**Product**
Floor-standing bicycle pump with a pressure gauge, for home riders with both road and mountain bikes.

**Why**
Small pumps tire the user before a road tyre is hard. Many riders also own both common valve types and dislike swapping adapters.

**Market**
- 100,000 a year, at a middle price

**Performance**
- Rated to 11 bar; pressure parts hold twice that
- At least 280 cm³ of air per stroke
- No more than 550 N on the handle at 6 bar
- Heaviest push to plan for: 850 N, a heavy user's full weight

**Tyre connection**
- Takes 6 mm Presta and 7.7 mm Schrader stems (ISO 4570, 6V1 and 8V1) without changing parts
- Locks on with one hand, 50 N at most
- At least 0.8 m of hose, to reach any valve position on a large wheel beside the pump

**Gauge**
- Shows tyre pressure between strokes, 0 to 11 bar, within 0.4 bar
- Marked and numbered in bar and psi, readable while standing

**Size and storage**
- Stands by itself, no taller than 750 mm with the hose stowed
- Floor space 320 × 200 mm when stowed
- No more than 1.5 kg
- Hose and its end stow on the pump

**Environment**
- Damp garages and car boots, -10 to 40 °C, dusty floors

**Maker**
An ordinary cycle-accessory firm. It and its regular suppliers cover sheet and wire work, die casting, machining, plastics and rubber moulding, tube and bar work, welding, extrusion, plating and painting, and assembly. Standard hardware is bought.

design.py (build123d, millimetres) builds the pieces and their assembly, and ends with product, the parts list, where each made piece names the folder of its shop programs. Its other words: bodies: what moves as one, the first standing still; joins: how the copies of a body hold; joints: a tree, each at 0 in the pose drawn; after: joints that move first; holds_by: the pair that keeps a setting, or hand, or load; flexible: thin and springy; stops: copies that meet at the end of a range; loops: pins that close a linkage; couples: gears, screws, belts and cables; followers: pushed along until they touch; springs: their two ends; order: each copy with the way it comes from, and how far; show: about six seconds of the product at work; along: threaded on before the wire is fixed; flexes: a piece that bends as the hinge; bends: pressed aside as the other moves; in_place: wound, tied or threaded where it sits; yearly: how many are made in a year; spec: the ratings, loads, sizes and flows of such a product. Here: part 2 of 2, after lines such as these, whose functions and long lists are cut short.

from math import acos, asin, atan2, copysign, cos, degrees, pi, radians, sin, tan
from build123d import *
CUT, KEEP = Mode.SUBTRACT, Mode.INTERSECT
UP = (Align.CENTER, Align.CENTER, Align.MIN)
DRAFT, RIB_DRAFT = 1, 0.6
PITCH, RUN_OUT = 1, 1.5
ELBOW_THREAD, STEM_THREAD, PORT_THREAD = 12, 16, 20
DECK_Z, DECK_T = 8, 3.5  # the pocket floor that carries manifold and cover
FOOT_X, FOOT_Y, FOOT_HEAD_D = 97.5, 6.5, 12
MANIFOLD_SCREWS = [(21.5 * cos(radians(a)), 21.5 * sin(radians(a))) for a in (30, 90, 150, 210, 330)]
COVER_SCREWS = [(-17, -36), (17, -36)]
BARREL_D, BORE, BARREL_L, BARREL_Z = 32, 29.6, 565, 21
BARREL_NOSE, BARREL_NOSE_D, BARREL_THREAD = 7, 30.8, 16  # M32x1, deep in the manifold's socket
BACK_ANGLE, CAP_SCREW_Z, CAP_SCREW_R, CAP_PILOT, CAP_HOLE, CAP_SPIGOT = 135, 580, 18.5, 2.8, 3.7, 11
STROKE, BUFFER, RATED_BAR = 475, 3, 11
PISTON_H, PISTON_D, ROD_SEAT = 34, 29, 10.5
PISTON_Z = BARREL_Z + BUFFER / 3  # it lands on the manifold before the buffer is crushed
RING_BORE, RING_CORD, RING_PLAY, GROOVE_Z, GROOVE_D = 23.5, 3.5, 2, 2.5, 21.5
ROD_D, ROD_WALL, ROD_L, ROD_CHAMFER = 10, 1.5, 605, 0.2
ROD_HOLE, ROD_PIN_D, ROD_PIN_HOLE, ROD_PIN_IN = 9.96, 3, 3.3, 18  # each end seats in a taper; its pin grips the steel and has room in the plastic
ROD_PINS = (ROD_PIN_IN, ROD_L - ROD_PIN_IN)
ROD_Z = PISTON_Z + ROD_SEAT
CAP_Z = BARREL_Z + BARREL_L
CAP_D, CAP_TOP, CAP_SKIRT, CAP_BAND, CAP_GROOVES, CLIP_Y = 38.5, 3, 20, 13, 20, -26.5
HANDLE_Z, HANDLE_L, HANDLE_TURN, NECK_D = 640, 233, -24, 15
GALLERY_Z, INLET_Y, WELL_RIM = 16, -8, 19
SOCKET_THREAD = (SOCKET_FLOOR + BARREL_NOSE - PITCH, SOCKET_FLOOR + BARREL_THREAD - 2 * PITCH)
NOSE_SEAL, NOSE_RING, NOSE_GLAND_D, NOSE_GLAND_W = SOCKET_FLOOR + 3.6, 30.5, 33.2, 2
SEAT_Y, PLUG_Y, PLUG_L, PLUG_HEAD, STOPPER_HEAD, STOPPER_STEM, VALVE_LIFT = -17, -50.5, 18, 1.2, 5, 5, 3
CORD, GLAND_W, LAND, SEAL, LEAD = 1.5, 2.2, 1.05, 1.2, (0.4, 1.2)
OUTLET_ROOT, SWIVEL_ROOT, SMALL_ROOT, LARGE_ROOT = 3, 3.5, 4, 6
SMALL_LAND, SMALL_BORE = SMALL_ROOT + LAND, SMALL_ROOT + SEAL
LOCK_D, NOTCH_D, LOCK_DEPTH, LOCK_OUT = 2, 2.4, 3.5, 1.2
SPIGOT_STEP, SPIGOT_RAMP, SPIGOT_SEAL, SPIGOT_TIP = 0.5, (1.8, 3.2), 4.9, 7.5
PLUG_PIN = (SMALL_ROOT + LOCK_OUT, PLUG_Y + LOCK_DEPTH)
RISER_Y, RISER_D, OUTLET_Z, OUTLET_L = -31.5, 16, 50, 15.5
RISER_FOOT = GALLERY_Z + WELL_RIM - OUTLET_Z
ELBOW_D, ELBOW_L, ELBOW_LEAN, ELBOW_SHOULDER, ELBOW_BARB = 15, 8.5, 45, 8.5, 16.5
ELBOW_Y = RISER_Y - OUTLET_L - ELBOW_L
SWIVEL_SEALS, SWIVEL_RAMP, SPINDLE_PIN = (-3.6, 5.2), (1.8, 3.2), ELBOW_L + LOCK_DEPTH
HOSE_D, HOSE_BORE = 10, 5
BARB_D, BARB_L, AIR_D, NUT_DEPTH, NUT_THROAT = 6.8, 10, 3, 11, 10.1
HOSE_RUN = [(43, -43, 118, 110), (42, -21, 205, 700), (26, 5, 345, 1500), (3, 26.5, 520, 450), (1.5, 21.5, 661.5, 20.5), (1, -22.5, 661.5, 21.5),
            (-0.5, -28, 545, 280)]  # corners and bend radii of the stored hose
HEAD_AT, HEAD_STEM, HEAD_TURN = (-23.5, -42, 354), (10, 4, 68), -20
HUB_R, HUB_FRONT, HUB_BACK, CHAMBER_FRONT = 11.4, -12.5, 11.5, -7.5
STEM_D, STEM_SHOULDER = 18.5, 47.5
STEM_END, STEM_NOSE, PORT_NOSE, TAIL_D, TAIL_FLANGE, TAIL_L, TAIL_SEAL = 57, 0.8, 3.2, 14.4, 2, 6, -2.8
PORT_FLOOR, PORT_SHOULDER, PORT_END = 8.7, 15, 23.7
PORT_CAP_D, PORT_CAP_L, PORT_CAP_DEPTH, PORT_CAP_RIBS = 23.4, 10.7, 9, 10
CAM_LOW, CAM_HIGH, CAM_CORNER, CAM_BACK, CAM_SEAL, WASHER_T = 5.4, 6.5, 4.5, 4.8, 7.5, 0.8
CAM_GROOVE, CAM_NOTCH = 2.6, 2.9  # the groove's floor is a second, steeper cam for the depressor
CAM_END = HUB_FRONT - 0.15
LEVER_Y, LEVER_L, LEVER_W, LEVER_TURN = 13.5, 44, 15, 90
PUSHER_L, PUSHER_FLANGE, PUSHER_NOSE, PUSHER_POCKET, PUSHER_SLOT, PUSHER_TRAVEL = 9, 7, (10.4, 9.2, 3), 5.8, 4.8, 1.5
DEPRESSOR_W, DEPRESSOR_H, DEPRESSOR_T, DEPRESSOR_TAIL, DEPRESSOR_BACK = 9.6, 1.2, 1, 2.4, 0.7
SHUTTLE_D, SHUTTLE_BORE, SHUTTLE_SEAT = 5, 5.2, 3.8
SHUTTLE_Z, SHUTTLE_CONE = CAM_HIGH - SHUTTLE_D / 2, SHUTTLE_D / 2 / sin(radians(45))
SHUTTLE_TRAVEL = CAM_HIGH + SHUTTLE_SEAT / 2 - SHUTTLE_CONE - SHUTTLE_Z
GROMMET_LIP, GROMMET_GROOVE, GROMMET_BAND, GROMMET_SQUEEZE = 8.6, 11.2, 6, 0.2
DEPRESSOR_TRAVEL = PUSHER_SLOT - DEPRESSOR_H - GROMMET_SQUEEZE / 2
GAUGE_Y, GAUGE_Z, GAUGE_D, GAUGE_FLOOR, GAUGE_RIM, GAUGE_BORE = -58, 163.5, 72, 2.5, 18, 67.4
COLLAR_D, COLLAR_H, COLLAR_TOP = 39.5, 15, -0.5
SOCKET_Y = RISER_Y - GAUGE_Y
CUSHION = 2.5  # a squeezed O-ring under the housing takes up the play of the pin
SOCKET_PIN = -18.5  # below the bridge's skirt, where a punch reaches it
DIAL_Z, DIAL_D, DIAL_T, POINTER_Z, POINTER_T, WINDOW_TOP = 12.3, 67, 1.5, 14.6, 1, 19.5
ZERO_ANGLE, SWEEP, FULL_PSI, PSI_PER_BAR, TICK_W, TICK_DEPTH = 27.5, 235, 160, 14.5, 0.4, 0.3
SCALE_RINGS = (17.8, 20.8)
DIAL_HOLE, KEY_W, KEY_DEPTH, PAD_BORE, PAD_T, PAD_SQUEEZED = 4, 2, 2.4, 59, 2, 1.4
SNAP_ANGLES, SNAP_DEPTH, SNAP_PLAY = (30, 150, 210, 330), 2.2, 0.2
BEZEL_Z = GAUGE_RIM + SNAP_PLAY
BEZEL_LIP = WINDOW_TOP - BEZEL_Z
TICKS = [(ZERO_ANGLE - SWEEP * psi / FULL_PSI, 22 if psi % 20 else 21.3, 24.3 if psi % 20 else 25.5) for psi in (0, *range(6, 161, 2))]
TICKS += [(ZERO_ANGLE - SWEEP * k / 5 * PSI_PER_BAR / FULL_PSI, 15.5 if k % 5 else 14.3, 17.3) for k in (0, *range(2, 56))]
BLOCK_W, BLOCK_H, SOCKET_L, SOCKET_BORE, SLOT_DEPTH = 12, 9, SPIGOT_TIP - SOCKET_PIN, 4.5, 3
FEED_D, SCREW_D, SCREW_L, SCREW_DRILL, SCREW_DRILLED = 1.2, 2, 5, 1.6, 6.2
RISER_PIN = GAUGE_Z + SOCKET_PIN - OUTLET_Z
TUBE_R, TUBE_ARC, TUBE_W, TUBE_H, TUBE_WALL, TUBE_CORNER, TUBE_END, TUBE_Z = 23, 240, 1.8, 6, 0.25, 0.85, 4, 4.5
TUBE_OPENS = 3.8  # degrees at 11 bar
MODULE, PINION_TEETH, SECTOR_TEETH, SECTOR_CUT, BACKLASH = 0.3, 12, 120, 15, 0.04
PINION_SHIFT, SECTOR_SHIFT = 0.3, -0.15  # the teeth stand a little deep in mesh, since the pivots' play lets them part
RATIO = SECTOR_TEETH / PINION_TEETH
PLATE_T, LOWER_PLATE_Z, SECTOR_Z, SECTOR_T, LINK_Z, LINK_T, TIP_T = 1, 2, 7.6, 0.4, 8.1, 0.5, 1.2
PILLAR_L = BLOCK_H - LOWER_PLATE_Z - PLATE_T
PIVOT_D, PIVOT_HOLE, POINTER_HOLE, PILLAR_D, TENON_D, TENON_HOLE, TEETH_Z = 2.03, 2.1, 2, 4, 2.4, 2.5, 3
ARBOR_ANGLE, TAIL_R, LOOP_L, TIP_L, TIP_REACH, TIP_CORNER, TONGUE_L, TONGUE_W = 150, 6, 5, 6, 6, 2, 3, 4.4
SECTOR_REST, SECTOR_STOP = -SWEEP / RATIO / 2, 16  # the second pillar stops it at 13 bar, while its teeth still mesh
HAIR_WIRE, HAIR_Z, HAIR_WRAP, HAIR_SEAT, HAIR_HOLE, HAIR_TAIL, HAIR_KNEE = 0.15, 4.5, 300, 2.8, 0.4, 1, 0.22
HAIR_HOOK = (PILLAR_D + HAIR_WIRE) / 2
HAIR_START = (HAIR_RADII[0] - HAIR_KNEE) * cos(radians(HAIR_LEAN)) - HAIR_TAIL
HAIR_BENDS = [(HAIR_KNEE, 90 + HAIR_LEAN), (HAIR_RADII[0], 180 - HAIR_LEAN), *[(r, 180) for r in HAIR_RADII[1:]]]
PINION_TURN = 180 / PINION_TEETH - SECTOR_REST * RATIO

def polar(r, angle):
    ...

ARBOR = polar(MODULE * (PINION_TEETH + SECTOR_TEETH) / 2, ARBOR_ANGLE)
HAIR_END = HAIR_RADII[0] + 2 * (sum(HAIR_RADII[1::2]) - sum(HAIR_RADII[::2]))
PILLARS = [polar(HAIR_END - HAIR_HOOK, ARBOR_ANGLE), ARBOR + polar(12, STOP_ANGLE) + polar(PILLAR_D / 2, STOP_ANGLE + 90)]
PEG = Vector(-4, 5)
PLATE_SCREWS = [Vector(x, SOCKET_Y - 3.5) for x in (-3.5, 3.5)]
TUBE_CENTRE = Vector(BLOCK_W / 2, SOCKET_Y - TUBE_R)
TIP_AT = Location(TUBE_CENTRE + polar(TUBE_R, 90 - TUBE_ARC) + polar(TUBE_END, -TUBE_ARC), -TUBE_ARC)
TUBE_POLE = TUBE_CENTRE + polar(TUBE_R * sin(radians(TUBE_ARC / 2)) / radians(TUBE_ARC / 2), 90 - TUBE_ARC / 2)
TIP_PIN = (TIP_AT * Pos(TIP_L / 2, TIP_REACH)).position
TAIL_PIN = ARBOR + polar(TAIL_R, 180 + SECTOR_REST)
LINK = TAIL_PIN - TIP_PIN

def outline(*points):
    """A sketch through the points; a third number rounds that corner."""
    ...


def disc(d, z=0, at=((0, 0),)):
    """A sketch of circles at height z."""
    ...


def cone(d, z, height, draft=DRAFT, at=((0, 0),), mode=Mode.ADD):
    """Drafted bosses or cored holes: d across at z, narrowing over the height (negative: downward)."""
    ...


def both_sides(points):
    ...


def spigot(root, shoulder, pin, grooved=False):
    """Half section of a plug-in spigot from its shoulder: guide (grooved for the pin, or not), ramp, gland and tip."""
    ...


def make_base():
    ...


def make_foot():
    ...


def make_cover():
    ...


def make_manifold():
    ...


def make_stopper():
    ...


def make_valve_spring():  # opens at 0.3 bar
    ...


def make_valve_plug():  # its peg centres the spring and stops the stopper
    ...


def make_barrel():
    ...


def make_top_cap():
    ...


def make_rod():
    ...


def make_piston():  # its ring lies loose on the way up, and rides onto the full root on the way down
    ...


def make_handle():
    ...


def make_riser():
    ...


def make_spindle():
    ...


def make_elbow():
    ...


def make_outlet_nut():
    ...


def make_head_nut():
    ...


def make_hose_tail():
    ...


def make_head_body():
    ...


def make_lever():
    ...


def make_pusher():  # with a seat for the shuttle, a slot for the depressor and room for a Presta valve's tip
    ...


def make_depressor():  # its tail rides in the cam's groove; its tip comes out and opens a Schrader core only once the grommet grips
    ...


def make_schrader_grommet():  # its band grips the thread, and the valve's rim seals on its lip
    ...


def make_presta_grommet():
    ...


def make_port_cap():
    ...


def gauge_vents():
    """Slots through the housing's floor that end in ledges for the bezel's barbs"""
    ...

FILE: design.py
def make_gauge_housing():
    r, bore, collar = GAUGE_D / 2, GAUGE_BORE / 2, COLLAR_D / 2
    with BuildPart() as housing:
        with BuildPart():  # collar round the barrel, and the hollow bridge over the riser
            extrude(Pos(0, SOCKET_Y, COLLAR_TOP) * outline(*both_sides([(10, -12, 9), (collar - 0.7, -RISER_Y - 4)])), -COLLAR_H, taper=DRAFT)
            extrude(Pos(0, SOCKET_Y, -GAUGE_FLOOR) * outline(*both_sides([(7.5, -9, 7), (collar - 3.7, -RISER_Y - 4)])), -COLLAR_H, taper=-DRAFT, mode=CUT)
            cone(COLLAR_D, COLLAR_TOP, -COLLAR_H, at=[(0, -GAUGE_Y)])
            cone(BARREL_D + 0.7, COLLAR_TOP - COLLAR_H, COLLAR_H, RIB_DRAFT, [(0, -GAUGE_Y)], CUT)
        revolve(Plane.XZ * outline((0, -GAUGE_FLOOR), (r - 1.2, -GAUGE_FLOOR, 1.5), (r, COLLAR_TOP), (r - 0.2, GAUGE_RIM), (0, GAUGE_RIM)))
        cone(GAUGE_BORE, GAUGE_RIM, -GAUGE_RIM, RIB_DRAFT, mode=CUT)
        add(gauge_vents(), mode=CUT)
        with BuildSketch():  # ribs that carry the dial's pad
            with PolarLocations(bore - 0.8, 6):
                Rectangle(3.4, 1.8)
        extrude(amount=DIAL_Z - PAD_SQUEEZED, taper=RIB_DRAFT)
        with BuildSketch(Pos(0, -bore)):  # the dial's key
            Rectangle(KEY_W, 4.6)
        extrude(amount=DIAL_Z + DIAL_T - 0.3, taper=RIB_DRAFT)
        # the socket's hole and a peg in the lower plate put the pinion on the dial's axis
        extrude(disc(2 * (SMALL_LAND + SPIGOT_STEP + 0.1), 0, [(0, SOCKET_Y)]), -GAUGE_FLOOR, mode=CUT)
        extrude(disc(TENON_D, 0, [PEG]), LOWER_PLATE_Z + PLATE_T + 0.5)
        chamfer(housing.edges(Select.LAST).sort_by(Axis.Z)[-1], 0.5)
        Hole(DIAL_HOLE / 2)  # for the anvil that backs the pinion while the pointer is pressed on
    return housing.part

def make_bezel():
    r, skirt, lip = GAUGE_D / 2, GAUGE_BORE / 2 - 0.1, BEZEL_LIP
    with BuildPart() as bezel:
        revolve(Plane.XZ * outline((r, 0), (r - 0.2, 3.5, 2.5), (r - 5, 3.5, 1.2), (r - 5.2, lip), (skirt - 1.3, lip), (skirt - 1.2, -4), (skirt - 0.1, -4), (skirt, 0)))
        hook = outline((skirt - 0.3, -4), (skirt + 0.55, -SNAP_DEPTH - 0.4), (skirt + 0.55, -SNAP_DEPTH), (skirt - 0.3, -SNAP_DEPTH))
        for angle in SNAP_ANGLES:
            revolve(Rot(Z=angle - 5) * (Plane.XZ * hook), revolution_arc=10)
    return bezel.part


def make_window():
    r, height = GAUGE_BORE / 2 - 1.5, WINDOW_TOP - DIAL_Z - DIAL_T
    with BuildPart() as window:  # its skirt holds the dial down
        revolve(Plane.XZ * outline((r - 1.4, 0), (r, 0), (r - 0.1, height), (0, height), (0, height - 1.8), (r - 1.5, height - 1.8, 0.5)))
    return window.part


def keyed_disc(bore, thickness):
    with BuildPart() as ring:
        with BuildSketch():
            Circle(DIAL_D / 2)
            with Locations((0, -DIAL_D / 2)):
                Rectangle(KEY_W, 2 * KEY_DEPTH, mode=CUT)
            Circle(bore / 2, mode=CUT)
        extrude(amount=thickness)
    return ring.part


def make_dial_pad():  # foam; it presses dial and window up against the bezel
    return keyed_disc(PAD_BORE, PAD_T)


def make_dial():
    with BuildPart() as dial:
        add(keyed_disc(DIAL_HOLE, DIAL_T))
        with BuildSketch(Plane.XY.offset(DIAL_T)):  # psi outside, bar inside
            for r in reversed(SCALE_RINGS):
                Circle(r + TICK_W / 2)
                Circle(r - TICK_W / 2, mode=CUT)
            for inner, outer in {tick[1:] for tick in TICKS}:
                with Locations(*[Location(polar((inner + outer) / 2, a), a) for a, *span in TICKS if span == [inner, outer]]):
                    Rectangle(outer - inner, TICK_W)
        extrude(amount=-TICK_DEPTH, mode=CUT)
    return dial.part


def make_pointer():
    with BuildPart() as pointer:
        with BuildSketch():
            add(outline((27, -0.45, 0.4), (27, 0.45, 0.4), (-16, 1.9, 1.6), (-16, -1.9, 1.6)))
            Circle(3.4)
            Circle(POINTER_HOLE / 2, mode=CUT)
        extrude(amount=POINTER_T)
    return pointer.part


def make_socket():  # it plugs into the riser
    with BuildPart() as socket:
        Box(BLOCK_W, BLOCK_W, BLOCK_H, align=UP)
        revolve(Plane.XZ * outline((0, 0), *spigot(SMALL_ROOT, 0, SOCKET_PIN, grooved=True), (0, -SOCKET_L)))
        extrude(disc(SOCKET_BORE, -SOCKET_L), SOCKET_L + TUBE_Z + 1, mode=CUT)
        with BuildSketch(Plane.YZ.offset(BLOCK_W / 2)):
            with Locations((0, TUBE_Z)):
                SlotOverall(TUBE_H + 0.2, TUBE_W + 0.2, rotation=90)
        extrude(amount=-SLOT_DEPTH, mode=CUT)
        extrude(Plane.YZ * disc(FEED_D, 0, [(0, TUBE_Z)]), BLOCK_W, mode=CUT)
        screws = [(p.X, p.Y - SOCKET_Y) for p in PLATE_SCREWS]
        extrude(disc(SCREW_D, BLOCK_H, screws), -SCREW_L, mode=CUT)
        extrude(disc(SCREW_DRILL, BLOCK_H, screws), -SCREW_DRILLED, mode=CUT)
    return socket.part


def make_bourdon_tube():
    with BuildPart() as tube:
        with BuildLine():
            root = Line((-SLOT_DEPTH, TUBE_R), (0, TUBE_R))
            arc = JernArc(root @ 1, (1, 0), TUBE_R, -TUBE_ARC)
            Line(arc @ 1, arc @ 1 + (arc % 1) * TUBE_END)
        with BuildSketch(Plane.YZ.offset(-SLOT_DEPTH)):
            with Locations((TUBE_R, 0)):
                RectangleRounded(TUBE_W, TUBE_H, TUBE_CORNER)
                RectangleRounded(TUBE_W - 2 * TUBE_WALL, TUBE_H - 2 * TUBE_WALL, TUBE_CORNER - TUBE_WALL, mode=CUT)
        sweep()
    return tube.part


def make_tube_tip():  # its tongue shuts the tube, its ear takes the link
    t, h, end = TIP_T, TUBE_H / 2, TIP_REACH + TIP_L / 2
    with BuildPart() as tip:
        extrude(Plane.YZ * outline((-t / 2, -h), (t / 2, -h), (t / 2, h + t, t), (end, h + t), (end, h + 2 * t), (-t / 2, h + 2 * t, 2 * t)), TIP_L)
        fillet(tip.edges().filter_by(Axis.Z).group_by(Axis.Y)[-1], TIP_CORNER)
        Box(2 * TONGUE_L, t, TONGUE_W)
        with Locations((TIP_L / 2, TIP_REACH)):
            Hole(PIVOT_HOLE / 2)
    return tip.part


def make_link():
    with BuildPart() as link:
        with BuildSketch():
            SlotCenterPoint((LINK.length / 2, 0), (0, 0), 3.4)
            with Locations((0, 0), (LINK.length, 0)):
                Circle(0.65, mode=CUT)
        extrude(amount=LINK_T)
    return link.part


# Headed pins as (diameter, from, to)
LINK_PIN = [(1.9, -LINK_T - 0.4, -LINK_T), (1.2, -LINK_T, 0), (2, 0, TIP_T + 0.2), (3.2, TIP_T + 0.2, TIP_T + 0.9)]
PILLAR = [(3.5, -PLATE_T - 0.7, -PLATE_T), (TENON_D, -PLATE_T, 0), (PILLAR_D, 0, PILLAR_L), (TENON_D, PILLAR_L, PILLAR_L + PLATE_T),
          (3.5, PILLAR_L + PLATE_T, PILLAR_L + PLATE_T + 0.7)]
SECTOR_SEAT = SECTOR_Z - LOWER_PLATE_Z - PLATE_T
SECTOR_ARBOR = [(PIVOT_D, -1.2, 0.1), (3.8, 0.1, SECTOR_SEAT), (2.96, SECTOR_SEAT, PILLAR_L - 0.15), (PIVOT_D, PILLAR_L - 0.15, PILLAR_L + 1.2)]


def stepped(steps):
    with BuildPart() as pin:
        for d, low, high in steps:
            extrude(disc(d, low), high - low)
    return pin.part


def make_link_pin():
    return stepped(LINK_PIN)


def make_pillar():
    return stepped(PILLAR)


def make_sector_arbor():
    return stepped(SECTOR_ARBOR)


def gear(teeth, shift, places):
    """A sketch of 20 degree involute teeth at the given tooth places; part of a wheel closes on its centre."""
    pitch, lean = MODULE * teeth / 2, radians(20)
    base, root, tip = pitch * cos(lean), pitch + MODULE * (shift - 1.25), pitch + MODULE * (shift + 1)
    radii = [max(base, root), (max(base, root) + tip) / 2, tip]
    half = (MODULE * (pi / 2 + 2 * shift * tan(lean)) - BACKLASH) / (2 * pitch) + tan(lean) - lean
    flank = [(r, degrees(half - tan(acos(base / r)) + acos(base / r))) for r in radii]
    with BuildSketch() as wheel:
        with BuildSketch(mode=Mode.PRIVATE) as tooth:
            with BuildLine():
                sides = [ThreePointArc(*[polar(r, s * a) for r, a in flank]) for s in (1, -1)]
                Line(sides[0] @ 1, sides[1] @ 1)
                Polyline(sides[0] @ 0, (0, 0), sides[1] @ 0)
            make_face()
        Circle(root)
        if len(places) < teeth:
            Polygon((0, 0), *[polar(2 * tip, s * len(places) * 180 / teeth) for s in (-1, 1)], mode=KEEP)
        with Locations(*[Rot(Z=360 * k / teeth) for k in places]):
            add(tooth.sketch)
    return wheel.sketch


def make_sector():
    tail = polar(TAIL_R, -ARBOR_ANGLE)
    with BuildPart() as sector:
        with BuildSketch():
            add(gear(SECTOR_TEETH, SECTOR_SHIFT, range(-(SECTOR_CUT // 2), SECTOR_CUT // 2 + 1)))
            Circle(2.9)
            with Locations(tail):
                Circle(2.2)
            with Locations(Rot(Z=-ARBOR_ANGLE) * Pos(TAIL_R - 2.8, -LOOP_L / 2)):  # a loop that is pinched or spread to set the span
                SlotCenterToCenter(LOOP_L, 4, rotation=90)
                with Locations((0, LOOP_L / 2)):
                    SlotCenterToCenter(2 * LOOP_L, 1.2, rotation=90, mode=CUT)
            Circle(1.5, mode=CUT)
            with Locations(tail):
                Circle(PIVOT_HOLE / 2, mode=CUT)
        extrude(amount=SECTOR_T)
    return sector.part


PINION = [(PIVOT_D, -1.2, 0.1), (HAIR_SEAT, 0.1, TEETH_Z), (PIVOT_D, TEETH_Z, POINTER_Z + POINTER_T + 0.6 - LOWER_PLATE_Z - PLATE_T)]


def make_pinion():  # its pivots are oiled, as are the sector's and the link's
    with BuildPart() as pinion:
        add(stepped(PINION))
        chamfer(pinion.edges().sort_by(Axis.Z)[-1], 0.3)
        extrude(Pos(Z=TEETH_Z) * gear(PINION_TEETH, PINION_SHIFT, range(PINION_TEETH)), PILLAR_L - 0.15 - TEETH_Z)
        extrude(Rot(Z=-PINION_TURN) * (Plane.YZ * disc(HAIR_HOLE, 0, [(0, HAIR_Z - LOWER_PLATE_Z - PLATE_T)])), HAIR_SEAT, both=True, mode=CUT)
    return pinion.part

def make_hairspring():  # half turns of growing radius; its tail hooks into the pinion, and its eye is soldered round a pillar
    with BuildPart() as spring:
        with BuildLine():
            wire = Line((HAIR_START, 0), (HAIR_START + HAIR_TAIL, 0))
            for r, angle in [*HAIR_BENDS, (HAIR_HOOK, -HAIR_WRAP)]:
                wire = JernArc(wire @ 1, wire % 1, r, angle)
        sweep(Plane.YZ * disc(HAIR_WIRE, HAIR_START))
    return spring.part


def movement_plate(corners, small_holes, large_holes):
    with BuildPart() as plate:
        extrude(outline((-23.5, 9.6, 3.5), (18, -14.5, 3.5), *corners), PLATE_T)
        for d, places in ((PIVOT_HOLE, [(0, 0), ARBOR, *small_holes]), (TENON_HOLE, PILLARS + large_holes)):
            extrude(disc(d, 0, places), PLATE_T, mode=CUT)
    return plate.part


def make_lower_plate():
    return movement_plate([(-3, 17.5, 2), (-9, 17.5, 2)], [], [PEG])


def make_upper_plate():
    return movement_plate([(7, 8, 20), (7, SOCKET_Y, 3), (-7, SOCKET_Y, 3)], PLATE_SCREWS, [])


def o_ring(bore, cord=CORD):
    with BuildPart() as ring:
        Torus((bore + cord) / 2, cord / 2)
    return ring.part


def pan_screw(d, length, head_d, head_h, point):
    with BuildPart() as screw:
        revolve(Plane.XZ * outline((0, -length), (d / 2 - point / 2, -length), (d / 2, point - length), (d / 2, 0), (head_d / 2, 0),
                                   (head_d / 2, head_h, 0.55 * head_h), (0, head_h)))
        with Locations((0, 0, head_h)):
            for angle in (0, 90):
                Box(d, d / 4, head_h, rotation=(0, 0, angle), mode=CUT)
    return screw.part


def sleeve(d, bore, length):
    with BuildPart() as ring:
        Cylinder(d / 2, length, align=UP)
        Hole(bore / 2)
    return ring.part


def spring_pin(d, length):  # ISO 8752, as fitted and without its slit
    return Rot(Y=90) * Pos(Z=-length / 2) * sleeve(d + 0.06, 0.6 * d, length)


def make_shuttle():
    with BuildPart() as ball:
        Sphere(SHUTTLE_D / 2)
    return ball.part


# Where the groups stand
GALLERY = Pos(Z=GALLERY_Z)
PLUNGER = Rot(Z=HANDLE_TURN + 90)
RISER = Pos(0, RISER_Y, OUTLET_Z)
ELBOW = Pos(0, ELBOW_Y, OUTLET_Z) * Rot(Y=ELBOW_LEAN)
GAUGE = Pos(0, GAUGE_Y, GAUGE_Z)
HAIR = GAUGE * Pos(Z=HAIR_Z) * Rot(Z=ARBOR_ANGLE)
HEAD = Plane(HEAD_AT, polar(1, HEAD_TURN + 90).cross(Vector(HEAD_STEM)), HEAD_STEM).location
SCHRADER, PRESTA = HEAD * Rot(Y=-90), HEAD * Rot(Y=90)
FORWARD = Rot(X=90)


def point(place, x=0, y=0, z=0):
    return tuple((place * Pos(x, y, z)).position)


def way(place, x=0, y=0, z=0):
    return tuple((place * Pos(x, y, z)).position - place.position)


def make_hose():
    corners = [(*point(ELBOW, z=37), 35), *HOSE_RUN, (*point(HEAD, z=100), 500)]
    with BuildPart() as hose:
        with BuildLine():
            FilletPolyline(point(ELBOW, z=ELBOW_BARB), *[c[:3] for c in corners], point(HEAD, z=STEM_END + TAIL_FLANGE), radius=[c[3] for c in corners])
        with BuildSketch(ELBOW * Pos(Z=ELBOW_BARB)):
            Circle(HOSE_D / 2)
            Circle(HOSE_BORE / 2, mode=CUT)
        sweep()
    return hose.part


def thread(male, d, start, end):
    return {"male": male, "d": d, "pitch": PITCH, "from": start, "to": end}


def made(name, material, finish, *threads, **more):
    return {name: {"folder": name.lower().replace(" ", "_"), "material": material, "finish": finish, **({"threads": threads} if threads else {}), **more}}


def put(copies, direction, travel):
    return {"put": copies.split(", "), "from": direction, "travel": travel}


if __name__ == "__main__":
    foot, pillar, link_pin, pusher, port_cap = make_foot(), make_pillar(), make_link_pin(), make_pusher(), make_port_cap()
    small_ring, large_ring, buffer = o_ring(2 * SMALL_ROOT), o_ring(2 * LARGE_ROOT), o_ring(9.5, BUFFER)
    base_screw, plate_screw = pan_screw(4.8, 19, 9.1, 4, 3.8), pan_screw(SCREW_D, SCREW_L, 4, 1.6, 0.3)
    lock_pin, rod_pin = spring_pin(LOCK_D, 12), spring_pin(ROD_PIN_D, 14)
    movement = GAUGE * Pos(Z=LOWER_PLATE_Z + PLATE_T)
    assembly = Compound(children=[
        Location() * make_base(),  # Base-1
        *[Pos(x, FOOT_Y) * foot for x in (-FOOT_X, FOOT_X)],  # Foot
        Location() * make_cover(),  # Cover-1
        GALLERY * make_manifold(),  # Manifold-1
        *[Pos(x, y, DECK_Z - DECK_T) * Rot(X=180) * base_screw for x, y in MANIFOLD_SCREWS + COVER_SCREWS],  # Base screw
        GALLERY * Pos(Y=SEAT_Y) * FORWARD * make_stopper(),  # Stopper-1
        GALLERY * Pos(Y=SEAT_Y - STOPPER_HEAD) * FORWARD * make_valve_spring(),  # Valve spring-1
        GALLERY * Pos(Y=PLUG_Y) * Rot(X=-90) * make_valve_plug(),  # Valve plug-1
        GALLERY * Pos(Y=PLUG_PIN[1] + SPIGOT_SEAL) * FORWARD * small_ring,  # Small O-ring-1
        GALLERY * Pos(*PLUG_PIN) * Rot(Y=90) * lock_pin,  # Lock pin-3
        GALLERY * Pos(Z=NOSE_SEAL) * o_ring(NOSE_RING),  # Barrel O-ring-1
        Pos(Z=BARREL_Z) * make_barrel(),  # Barrel-1
        Pos(Z=CAP_Z) * make_top_cap(),  # Top cap-1
        Rot(Z=BACK_ANGLE) * Pos(CAP_SCREW_R, 0, CAP_SCREW_Z) * Rot(Y=90) * pan_screw(3.5, 9.5, 6.6, 2.9, 2.8),  # Cap screw-1
        PLUNGER * Pos(Z=ROD_Z) * make_rod(),  # Rod-1
        *[PLUNGER * Pos(Z=ROD_Z + z) * rod_pin for z in ROD_PINS],  # Rod pin
        PLUNGER * Pos(Z=PISTON_Z) * make_piston(),  # Piston-1
        Pos(Z=PISTON_Z + GROOVE_Z + RING_PLAY + RING_CORD / 2) * o_ring(RING_BORE, RING_CORD),  # Piston O-ring-1
        *[Pos(Z=z + BUFFER / 2) * buffer for z in (PISTON_Z + PISTON_H, CAP_Z + CAP_TOP)],  # Buffer
        Rot(Z=HANDLE_TURN) * Pos(Z=HANDLE_Z) * make_handle(),  # Handle-1
        RISER * make_riser(),  # Riser-1
        RISER * Pos(Z=RISER_FOOT - LOCK_DEPTH - SPIGOT_SEAL) * large_ring,  # Large O-ring-1
        RISER * Pos(0, -LARGE_ROOT - LOCK_OUT, RISER_FOOT - LOCK_DEPTH) * lock_pin,  # Lock pin-1
        RISER * Pos(0, LOCK_DEPTH - OUTLET_L, -OUTLET_ROOT - LOCK_OUT) * lock_pin,  # Lock pin-2
        RISER * Pos(0, SMALL_ROOT + LOCK_OUT, RISER_PIN) * lock_pin,  # Lock pin-4
        ELBOW * make_elbow(),  # Elbow-1
        Pos(ELBOW.position) * make_spindle(),  # Spindle-1
        ELBOW * Pos(Y=SWIVEL_SEALS[0]) * FORWARD * small_ring,  # Small O-ring-2
        ELBOW * Pos(Y=SWIVEL_SEALS[1]) * FORWARD * o_ring(2 * SWIVEL_ROOT),  # Swivel O-ring-1
        ELBOW * Pos(Y=SPINDLE_PIN + SPIGOT_SEAL) * FORWARD * o_ring(2 * OUTLET_ROOT),  # Outlet O-ring-1
        ELBOW * Pos(Z=ELBOW_SHOULDER) * make_outlet_nut(),  # Outlet nut-1
        Location() * make_hose(),  # Hose-1
        HEAD * Pos(Z=STEM_END + TAIL_FLANGE - NUT_DEPTH) * make_head_nut(),  # Head nut-1
        HEAD * Pos(Z=STEM_END) * make_hose_tail(),  # Hose tail-1
        HEAD * Pos(Z=STEM_END + TAIL_SEAL) * small_ring,  # Small O-ring-3
        HEAD * make_head_body(),  # Head body-1
        HEAD * make_lever(),  # Lever-1
        HEAD * Pos(Z=SHUTTLE_Z) * make_shuttle(),  # Shuttle ball-1
        HEAD * Pos(Y=CAM_SEAL) * FORWARD * large_ring,  # Large O-ring-2
        HEAD * Pos(Y=CHAMBER_FRONT - 1) * FORWARD * o_ring(6),  # Cam O-ring-1
        HEAD * Pos(Y=CAM_END) * FORWARD * sleeve(9, 3.2, WASHER_T),  # Cam washer-1
        HEAD * Pos(Y=CAM_END - WASHER_T) * FORWARD * pan_screw(3, 8, 5.7, 2.5, 2.4),  # Short screw-1
        *[port * Pos(Z=CAM_LOW) * pusher for port in (SCHRADER, PRESTA)],  # Pusher
        *[port * Pos(Z=CAM_LOW + PUSHER_FLANGE - CORD / 2) * large_ring for port in (SCHRADER, PRESTA)],  # Large O-ring
        SCHRADER * Pos(0, DEPRESSOR_T / 2, CAM_NOTCH) * FORWARD * make_depressor(),  # Depressor-1
        SCHRADER * Pos(Z=CAM_LOW + PUSHER_L - GROMMET_SQUEEZE / 2) * make_schrader_grommet(),  # Schrader grommet-1
        PRESTA * Pos(Z=CAM_LOW + PUSHER_L - GROMMET_SQUEEZE / 2) * make_presta_grommet(),  # Presta grommet-1
        SCHRADER * Pos(Z=PORT_SHOULDER) * port_cap,  # Black port cap-1
        PRESTA * Pos(Z=PORT_SHOULDER) * port_cap,  # Grey port cap-1
        GAUGE * make_gauge_housing(),  # Gauge housing-1
        GAUGE * Pos(Y=SOCKET_Y) * make_socket(),  # Socket-1
        GAUGE * Pos(0, SOCKET_Y, -GAUGE_FLOOR - CUSHION / 2) * o_ring(11, BUFFER),  # Cushion-1
        GAUGE * Pos(0, SOCKET_Y, SOCKET_PIN - SPIGOT_SEAL) * small_ring,  # Small O-ring-4
        GAUGE * Pos(TUBE_CENTRE) * Pos(Z=TUBE_Z) * make_bourdon_tube(),  # Bourdon tube-1
        GAUGE * TIP_AT * Pos(Z=TUBE_Z) * make_tube_tip(),  # Tube tip-1
        GAUGE * Pos(Z=LINK_Z) * Location(TIP_PIN, degrees(atan2(LINK.Y, LINK.X))) * make_link(),  # Link-1
        GAUGE * Pos(TIP_PIN) * Pos(Z=LINK_Z + LINK_T) * link_pin,  # Link pin-1
        GAUGE * Pos(TAIL_PIN) * Pos(Z=LINK_Z) * Rot(X=180) * link_pin,  # Link pin-2
        GAUGE * Pos(Z=SECTOR_Z) * Location(ARBOR, ARBOR_ANGLE + 180 + SECTOR_REST) * make_sector(),  # Sector-1
        movement * Pos(ARBOR) * make_sector_arbor(),  # Sector arbor-1
        movement * Rot(Z=ARBOR_ANGLE + PINION_TURN) * make_pinion(),  # Pinion-1
        HAIR * make_hairspring(),  # Hairspring-1
        *[movement * Pos(p) * pillar for p in PILLARS],  # Pillar
        GAUGE * Pos(Z=LOWER_PLATE_Z) * make_lower_plate(),  # Lower plate-1
        GAUGE * Pos(Z=BLOCK_H) * make_upper_plate(),  # Upper plate-1
        *[GAUGE * Pos(p) * Pos(Z=BLOCK_H + PLATE_T) * plate_screw for p in PLATE_SCREWS],  # Plate screw
        GAUGE * Pos(Z=DIAL_Z - PAD_T) * make_dial_pad(),  # Dial pad-1
        GAUGE * Pos(Z=DIAL_Z) * make_dial(),  # Dial-1
        GAUGE * Pos(Z=POINTER_Z) * Rot(Z=ZERO_ANGLE) * make_pointer(),  # Pointer-1
        GAUGE * Pos(Z=DIAL_Z + DIAL_T) * make_window(),  # Window-1
        GAUGE * Pos(Z=BEZEL_Z) * make_bezel(),  # Bezel-1
    ])

ABOVE, BELOW, FRONT, BACK, RIGHT = (0, 0, 1), (0, 0, -1), (0, -1, 0), (0, 1, 0), (1, 0, 0)
BLACK, NYLON, ACETAL, BRASS, STEEL = "#1c1c1e plastic", "PA6-GF30", "acetal (POM)", "brass C260", "structural steel S355"
SWUNG, SWIVEL_END = 55, 85
product = {
    "name": "Floor bicycle pump with gauge",
    "yearly": 100000,
    "pieces": {
        **made("Base", "PP-GF30", "#2a2a2d plastic"),
        **made("Foot", "rubber EPDM", "#8f98a3 rubber"),
        **made("Cover", "PP-GF30", "#2a2a2d plastic"),
        **made("Manifold", NYLON, BLACK, thread(False, BARREL_D, (0, 0, SOCKET_THREAD[1]), (0, 0, SOCKET_THREAD[0]))),
        **made("Stopper", "rubber NBR", "black rubber"),
        **made("Valve spring", "stainless steel 304", "stainless steel"),
        **made("Valve plug", NYLON, BLACK),
        **made("Barrel", STEEL, "black paint", thread(True, BARREL_D, (0, 0, BARREL_NOSE), (0, 0, BARREL_THREAD))),
        **made("Top cap", ACETAL, BLACK),
        **made("Rod", STEEL, "chrome"),
        **made("Piston", ACETAL, "white plastic"),
        **made("Handle", "PP-GF30", BLACK),
        **made("Riser", NYLON, BLACK),
        **made("Spindle", NYLON, BLACK),
        **made("Elbow", NYLON, BLACK, thread(True, ELBOW_THREAD, (0, 0, ELBOW_BARB), (0, 0, ELBOW_SHOULDER))),
        **made("Outlet nut", NYLON, BLACK, thread(False, ELBOW_THREAD, (0, 0, RUN_OUT), (0, 0, NUT_DEPTH - RUN_OUT))),
        **made("Head nut", NYLON, BLACK, thread(False, STEM_THREAD, (0, 0, RUN_OUT), (0, 0, NUT_DEPTH - RUN_OUT))),
        **made("Hose tail", ACETAL, BLACK),
        **made("Head body", NYLON, BLACK, thread(True, STEM_THREAD, (0, 0, STEM_END - STEM_NOSE), (0, 0, STEM_SHOULDER)),
               *[thread(True, PORT_THREAD, (s * (PORT_END - PORT_NOSE), 0, 0), (s * PORT_SHOULDER, 0, 0)) for s in (-1, 1)]),
        **made("Lever", "PBT-GF30", "#3a3a3c plastic"),
        **made("Pusher", ACETAL, "white plastic"),
        **made("Depressor", BRASS, "brass"),
        **made("Schrader grommet", "rubber NBR", "black rubber"),
        **made("Presta grommet", "rubber NBR", "black rubber"),
        **made("Black port cap", NYLON, BLACK, thread(False, PORT_THREAD, (0, 0, RUN_OUT), (0, 0, PORT_CAP_DEPTH - RUN_OUT)), folder="port_cap"),
        **made("Grey port cap", NYLON, "#85858a plastic", thread(False, PORT_THREAD, (0, 0, RUN_OUT), (0, 0, PORT_CAP_DEPTH - RUN_OUT)), folder="port_cap"),
        **made("Gauge housing", "ABS", "#2a2a2d plastic"),
        **made("Socket", "brass C360", "brass"),
        **made("Bourdon tube", "phosphor bronze", "bronze", flexible=True),
        **made("Tube tip", BRASS, "brass"),
        **made("Link", BRASS, "brass"),
        **made("Link pin", BRASS, "brass", set=True),
        **made("Sector", BRASS, "brass"),
        **made("Sector arbor", BRASS, "brass"),
        **made("Pinion", "brass C360", "brass"),
        **made("Hairspring", "phosphor bronze", "bronze", flexible=True),
        **made("Pillar", BRASS, "brass", set=True),
        **made("Lower plate", BRASS, "brass"),
        **made("Upper plate", BRASS, "brass"),
        **made("Dial pad", "foam", "black foam"),
        **made("Dial", "ABS", BLACK),
        **made("Pointer", "aluminium 5052-H32", "#f5a623 paint"),
        **made("Window", "PC", "clear"),
        **made("Bezel", "ABS", "chrome"),
        "Hose": {"bought": "braided air hose 10 x 5, 20 bar, 60 bar burst", "material": "rubber EPDM", "finish": "black rubber", "flexible": True},
        "Shuttle ball": {"bought": "rubber ball 5 mm, NBR 70", "material": "rubber NBR", "finish": "black rubber"},
        "Piston O-ring": {"bought": "ORING 23.5x3.5"},
        "Barrel O-ring": {"bought": "ORING 30.5x1.5"},
        "Buffer": {"bought": "ORING 9.5x3"},
        "Cushion": {"bought": "ORING 11x3"},
        "Outlet O-ring": {"bought": "ORING 6x1.5"},
        "Swivel O-ring": {"bought": "ORING 7x1.5"},
        "Small O-ring": {"bought": "ORING 8x1.5"},
        "Large O-ring": {"bought": "ORING 12x1.5"},
        "Cam O-ring": {"bought": "ORING 6x1.5"},
        "Base screw": {"bought": "TAPPING 4.8x19"},
        "Cap screw": {"bought": "TAPPING 3.5x9.5"},
        "Short screw": {"bought": "TAPPING 3x8", "finish": "black zinc flake"},
        "Plate screw": {"bought": "ISO7045 M2x5"},
        "Cam washer": {"bought": "large washer ISO 7093 M3", "material": "mild steel S235", "finish": "black zinc flake"},
        "Lock pin": {"bought": "spring pin ISO 8752 2 x 12", "material": "stainless spring steel 301", "finish": "stainless steel"},
        "Rod pin": {"bought": "spring pin ISO 8752 3 x 14", "material": "stainless spring steel 301", "finish": "blackened steel"},
    },

    "bodies": {
        "frame": ["Base-1"],
        "plunger": ["Handle-1", "Rod-1", "Piston-1", "Rod pin-1", "Rod pin-2", "Buffer-1", "Buffer-2"],
        "piston ring": ["Piston O-ring-1"],
        "stopper": ["Stopper-1"],
        "hose": ["Elbow-1", "Outlet nut-1", "Hose-1", "Head nut-1", "Hose tail-1", "Small O-ring-3", "Head body-1", "Cam O-ring-1",
                 "Schrader grommet-1", "Presta grommet-1", "Black port cap-1", "Grey port cap-1"],
        "lever": ["Lever-1", "Large O-ring-2", "Cam washer-1", "Short screw-1"],
        "shuttle": ["Shuttle ball-1"],
        "schrader pusher": ["Pusher-1", "Large O-ring-3"],
        "depressor": ["Depressor-1"],
        "presta pusher": ["Pusher-2", "Large O-ring-4"],
        "tube tip": ["Tube tip-1"],
        "link": ["Link-1", "Link pin-1", "Link pin-2"],
        "sector": ["Sector-1", "Sector arbor-1"],
        "pointer": ["Pinion-1", "Pointer-1"],
    },
    "joins": [
        *[[f"Lock pin-{k}", "Manifold-1", "press"] for k in (1, 3)], *[[f"Lock pin-{k}", "Riser-1", "press"] for k in (2, 4)], ["Pointer-1", "Pinion-1", "press"],
        *[[copy, "Rod-1", "press"] for copy in ("Piston-1", "Handle-1", "Rod pin-1", "Rod pin-2", "Buffer-1", "Buffer-2")],
        ["Hose-1", "Elbow-1", "press"], ["Hose-1", "Hose tail-1", "press"],
        ["Bourdon tube-1", "Socket-1", "solder"], ["Bourdon tube-1", "Tube tip-1", "solder"], ["Sector-1", "Sector arbor-1", "solder"],
        ["Hairspring-1", "Pillar-1", "solder"], ["Bezel-1", "Gauge housing-1", "snap"],
        ["Link pin-1", "Link-1", "stake"], ["Link pin-2", "Link-1", "stake"],
        *[[f"Pillar-{k}", f"{side} plate-1", "stake"] for k in (1, 2) for side in ("Lower", "Upper")],
    ],
    "joints": [
        {"name": "swivel", "type": "hinge", "on": "frame", "moves": "hose", "at": point(ELBOW), "axis": BACK, "range": [0, SWIVEL_END], "holds_by": "hand"},
        {"name": "stroke", "type": "turn-slide", "on": "frame", "moves": "plunger", "at": (0, 0, CAP_Z), "axis": ABOVE, "range": [0, STROKE],
         "after": {"swivel": SWUNG}, "holds_by": "hand"},
        {"name": "intake", "type": "slide", "on": "plunger", "moves": "piston ring", "at": (0, 0, PISTON_Z), "axis": BELOW, "range": [0, RING_PLAY],
         "holds_by": "load"},
        {"name": "check valve", "type": "slide", "on": "frame", "moves": "stopper", "at": (0, SEAT_Y, GALLERY_Z), "axis": FRONT, "range": [0, VALVE_LIFT],
         "holds_by": "load"},
        {"name": "lock", "type": "hinge", "on": "hose", "moves": "lever", "at": HEAD_AT, "axis": way(HEAD, y=1), "range": [-LEVER_TURN, LEVER_TURN],
         "holds_by": ["Pusher-1", "Lever-1"]},
        {"name": "shuttle", "type": "slide", "on": "lever", "moves": "shuttle", "at": HEAD_AT, "axis": way(HEAD, z=1), "range": [0, SHUTTLE_TRAVEL],
         "after": {"lock": LEVER_TURN}, "holds_by": "load"},
        {"name": "schrader grip", "type": "slide", "on": "hose", "moves": "schrader pusher", "at": HEAD_AT, "axis": way(HEAD, x=-1), "range": [0, PUSHER_TRAVEL]},
        {"name": "depress", "type": "slide", "on": "schrader pusher", "moves": "depressor", "at": HEAD_AT, "axis": way(HEAD, x=-1), "range": [0, DEPRESSOR_TRAVEL]},
        {"name": "presta grip", "type": "slide", "on": "hose", "moves": "presta pusher", "at": HEAD_AT, "axis": way(HEAD, x=1), "range": [0, PUSHER_TRAVEL]},
        {"name": "pressure", "type": "hinge", "on": "frame", "moves": "tube tip", "at": point(GAUGE, *TUBE_POLE), "axis": ABOVE, "range": [0, TUBE_OPENS],
         "flexes": "Bourdon tube-1", "holds_by": "load"},
        {"name": "link", "type": "hinge", "on": "tube tip", "moves": "link", "at": point(GAUGE, TIP_PIN.X, TIP_PIN.Y, LINK_Z), "axis": ABOVE},
        {"name": "sector", "type": "hinge", "on": "frame", "moves": "sector", "at": point(GAUGE, ARBOR.X, ARBOR.Y, SECTOR_Z), "axis": ABOVE},
        {"name": "pointer", "type": "hinge", "on": "frame", "moves": "pointer", "at": point(GAUGE, z=SECTOR_Z), "axis": ABOVE},
    ],
    "stops": [
        {"joint": "stroke.slide", "at": 0, "between": ["Buffer-2", "Top cap-1"]}, {"joint": "stroke.slide", "at": STROKE, "between": ["Buffer-1", "Top cap-1"]},
        *[{"joint": "intake", "at": at, "between": ["Piston O-ring-1", "Piston-1"]} for at in (0, RING_PLAY)],
        {"joint": "check valve", "at": 0, "between": ["Stopper-1", "Manifold-1"]},
        {"joint": "check valve", "at": VALVE_LIFT, "between": ["Stopper-1", "Valve plug-1"]},
        *[{"joint": "lock", "at": at, "between": ["Lever-1", "Head body-1"]} for at in (-LEVER_TURN, LEVER_TURN)],
        {"joint": "shuttle", "at": 0, "between": ["Shuttle ball-1", "Lever-1"]}, {"joint": "shuttle", "at": SHUTTLE_TRAVEL, "between": ["Shuttle ball-1", "Pusher-2"]},
        {"joint": "depress", "at": 0, "between": ["Depressor-1", "Pusher-1"]}, {"joint": "depress", "at": DEPRESSOR_TRAVEL, "between": ["Depressor-1", "Schrader grommet-1"]},
    ],
    "loops": [{"between": ["link", "sector"], "at": point(GAUGE, TAIL_PIN.X, TAIL_PIN.Y, SECTOR_Z), "axis": ABOVE}],
    "couples": [{"follows": "pointer", "drive": "sector", "ratio": -RATIO, "between": ["Pinion-1", "Sector-1"]}],
    "followers": [{"joint": "schrader grip", "between": ["Pusher-1", "Lever-1"], "toward": -1}, {"joint": "presta grip", "between": ["Pusher-2", "Lever-1"], "toward": -1},
                  {"joint": "depress", "between": ["Depressor-1", "Lever-1", "Shuttle ball-1"], "toward": -1}],
    "bends": [["Hose-1", "Top cap-1"], ["Hose-1", "Handle-1"]],
    "springs": [
        {"copy": "Valve spring-1", "from": ["frame", (0, PLUG_Y + PLUG_L, GALLERY_Z)], "to": ["stopper", (0, SEAT_Y - STOPPER_HEAD, GALLERY_Z)]},
        {"copy": "Bourdon tube-1", "from": ["frame", point(GAUGE, BLOCK_W / 2 - SLOT_DEPTH, SOCKET_Y, TUBE_Z)],
         "to": ["tube tip", point(GAUGE * TIP_AT, z=TUBE_Z)]},
        *[{"copy": f"{name} grommet-1", "from": ["hose", point(port, z=PORT_SHOULDER + PORT_CAP_DEPTH)], "to": [f"{name.lower()} pusher", point(port, z=CAM_LOW + PUSHER_L)]}
          for name, port in (("Schrader", SCHRADER), ("Presta", PRESTA))],
        {"copy": "Hairspring-1", "from": ["frame", point(HAIR, HAIR_END)], "to": ["pointer", point(HAIR, HAIR_START)]},
    ],
    "order": [
        {"put": ["Base-1"]}, put("Foot-1, Foot-2", BELOW, 25),
        {"group": "manifold", "steps": [
            {"put": ["Manifold-1"]}, put("Stopper-1", FRONT, 45), put("Valve spring-1", FRONT, 45),
            {"group": "plug", "steps": [{"put": ["Valve plug-1"]}, put("Small O-ring-1", BACK, 25)]}, put("@plug", FRONT, 30),
            put("Lock pin-3", ABOVE, 30), put("Barrel O-ring-1", ABOVE, 45),
            {"group": "riser", "steps": [{"put": ["Riser-1"]}, put("Large O-ring-1", BELOW, 10)]}, put("@riser", ABOVE, 30), put("Lock pin-1", RIGHT, 30)]},
        put("@manifold", ABOVE, 30), put("Base screw-1, Base screw-2, Base screw-3, Base screw-4, Base screw-5", BELOW, 30),
        put("Cover-1", ABOVE, 170), put("Base screw-6, Base screw-7", BELOW, 30),
        {"group": "gauge", "steps": [
            {"group": "element", "steps": [
                {"put": ["Socket-1"]}, put("Bourdon tube-1", RIGHT, 10), put("Tube tip-1", way(TIP_AT, x=1), 5),
                {"group": "movement", "steps": [
                    {"put": ["Lower plate-1"]}, put("Pillar-1, Pillar-2", ABOVE, 12),
                    {"group": "pinion", "steps": [{"put": ["Pinion-1"]}, put("Hairspring-1", BELOW, 5)]}, put("@pinion", ABOVE, 12),
                    {"group": "sector", "steps": [{"put": ["Sector arbor-1"]}, put("Sector-1", ABOVE, 8)]},
                    put("@sector", ABOVE, 20), put("Upper plate-1", ABOVE, 12)]},
                put("@movement", ABOVE, 15), put("Plate screw-1, Plate screw-2", ABOVE, 10),
                put("Link-1", tuple(LINK.normalized()), 25), put("Link pin-1", ABOVE, 8), put("Link pin-2", BELOW, 10)]},
            {"put": ["Gauge housing-1"]}, put("@element", ABOVE, 50), put("Cushion-1", BELOW, 30), put("Small O-ring-4", BELOW, 30),
            put("Dial pad-1", ABOVE, 12), put("Dial-1", ABOVE, 12), put("Pointer-1", ABOVE, 12), put("Window-1", ABOVE, 12), put("Bezel-1", ABOVE, 12)]},
        put("@gauge", ABOVE, 30), put("Lock pin-4", RIGHT, 30), put("Barrel-1", ABOVE, 180),
        {"group": "plunger", "steps": [
            {"put": ["Piston-1"]}, put("Piston O-ring-1", BELOW, 12), put("Rod-1", ABOVE, 30), put("Rod pin-1", way(PLUNGER, x=1), 30),
            put("Buffer-1", ABOVE, ROD_L), put("Top cap-1", ABOVE, 110), put("Buffer-2", ABOVE, 60), put("Handle-1", ABOVE, 60),
            put("Rod pin-2", way(PLUNGER, x=1), 30)]},
        put("@plunger", ABOVE, BARREL_L + 10), put("Cap screw-1", tuple(polar(1, BACK_ANGLE)), 15),
        {"group": "swivel", "steps": [{"put": ["Spindle-1"]}, put("Small O-ring-2, Swivel O-ring-1, Outlet O-ring-1", BACK, 30), put("Elbow-1", BACK, 30)]},
        put("@swivel", FRONT, 20), put("Lock pin-2", (-1, 0, 0), 30),
        {"put": ["Hose-1"], "in_place": "threaded"}, {"put": ["Outlet nut-1"], "along": "Hose-1"},
        {"group": "head", "steps": [
            {"put": ["Head body-1"]}, put("Cam O-ring-1", way(HEAD, y=1), 30),
            {"group": "cam", "steps": [{"put": ["Lever-1"]}, put("Large O-ring-2", way(HEAD, y=-1), 25), put("Shuttle ball-1", way(HEAD, z=1), 15)]},
            put("@cam", way(HEAD, y=1), 35), put("Cam washer-1", way(HEAD, y=-1), 10), put("Short screw-1", way(HEAD, y=-1), 12),
            {"group": "schrader", "steps": [{"put": ["Pusher-1"]}, put("Large O-ring-3", way(HEAD, x=1), 12), put("Depressor-1", way(HEAD, x=-1), 12)]},
            put("@schrader", way(HEAD, x=-1), 25), put("Schrader grommet-1", way(HEAD, x=-1), 20), put("Black port cap-1", way(HEAD, x=-1), 15),
            {"group": "presta", "steps": [{"put": ["Pusher-2"]}, put("Large O-ring-4", way(HEAD, x=-1), 12)]},
            put("@presta", way(HEAD, x=1), 25), put("Presta grommet-1", way(HEAD, x=1), 20), put("Grey port cap-1", way(HEAD, x=1), 15),
            {"group": "tail", "steps": [{"put": ["Hose tail-1"]}, put("Small O-ring-3", way(HEAD, z=-1), 10)]}, put("@tail", way(HEAD, z=1), 15)]},
        put("@head", way(HEAD, z=-1), 30), {"put": ["Head nut-1"], "along": "Hose-1"},
    ],
    "spec": {
        "size": [None, None, 665], "grams": 1200,
        "work": [{"drive": "stroke.slide", "by": "arm", "out": "stroke.slide", "travel": STROKE}, {"drive": "pressure", "by": "fluid", "out": "pointer", "travel": SWEEP}],
        "loads": [{"in": "Barrel-1", "bar": RATED_BAR}, {"in": "Riser-1", "bar": RATED_BAR}, {"on": "Handle-1", "newtons": 850, "way": BELOW}],
        "flows": [{"of": "air", "bar": RATED_BAR, "in": (0, INLET_Y, BARREL_Z - 1), "out": point(ELBOW, z=ELBOW_BARB + BARB_L - 1),
                   "open": {"check valve": VALVE_LIFT}, "shut": {"check valve": 0}, "bore": AIR_D - 1},
                  *[{"of": "air", "bar": RATED_BAR, "in": point(HEAD, z=STEM_END), "out": point(port, z=PORT_END - 1), "bore": AIR_D - 1,
                     "open": {"lock": turn, "shuttle": SHUTTLE_TRAVEL}, "shut": {"lock": -turn, "shuttle": SHUTTLE_TRAVEL}}
                    for port, turn in ((SCHRADER, LEVER_TURN), (PRESTA, -LEVER_TURN))]],
    },
    "show": [
        {"move": {"swivel": SWUNG}, "seconds": 1}, {"move": {"lock": LEVER_TURN}, "seconds": 0.5},
        {"move": {"stroke.slide": STROKE, "intake": RING_PLAY}, "seconds": 1.1},
        {"move": {"stroke.slide": 0, "intake": 0, "check valve": VALVE_LIFT, "shuttle": SHUTTLE_TRAVEL, "pressure": 1.2}, "seconds": 1.1},
        {"move": {"stroke.slide": STROKE, "intake": RING_PLAY, "check valve": 0}, "seconds": 1.1},
        {"move": {"stroke.slide": 0, "intake": 0, "check valve": VALVE_LIFT, "pressure": 2.4}, "seconds": 1.2},
    ],
}
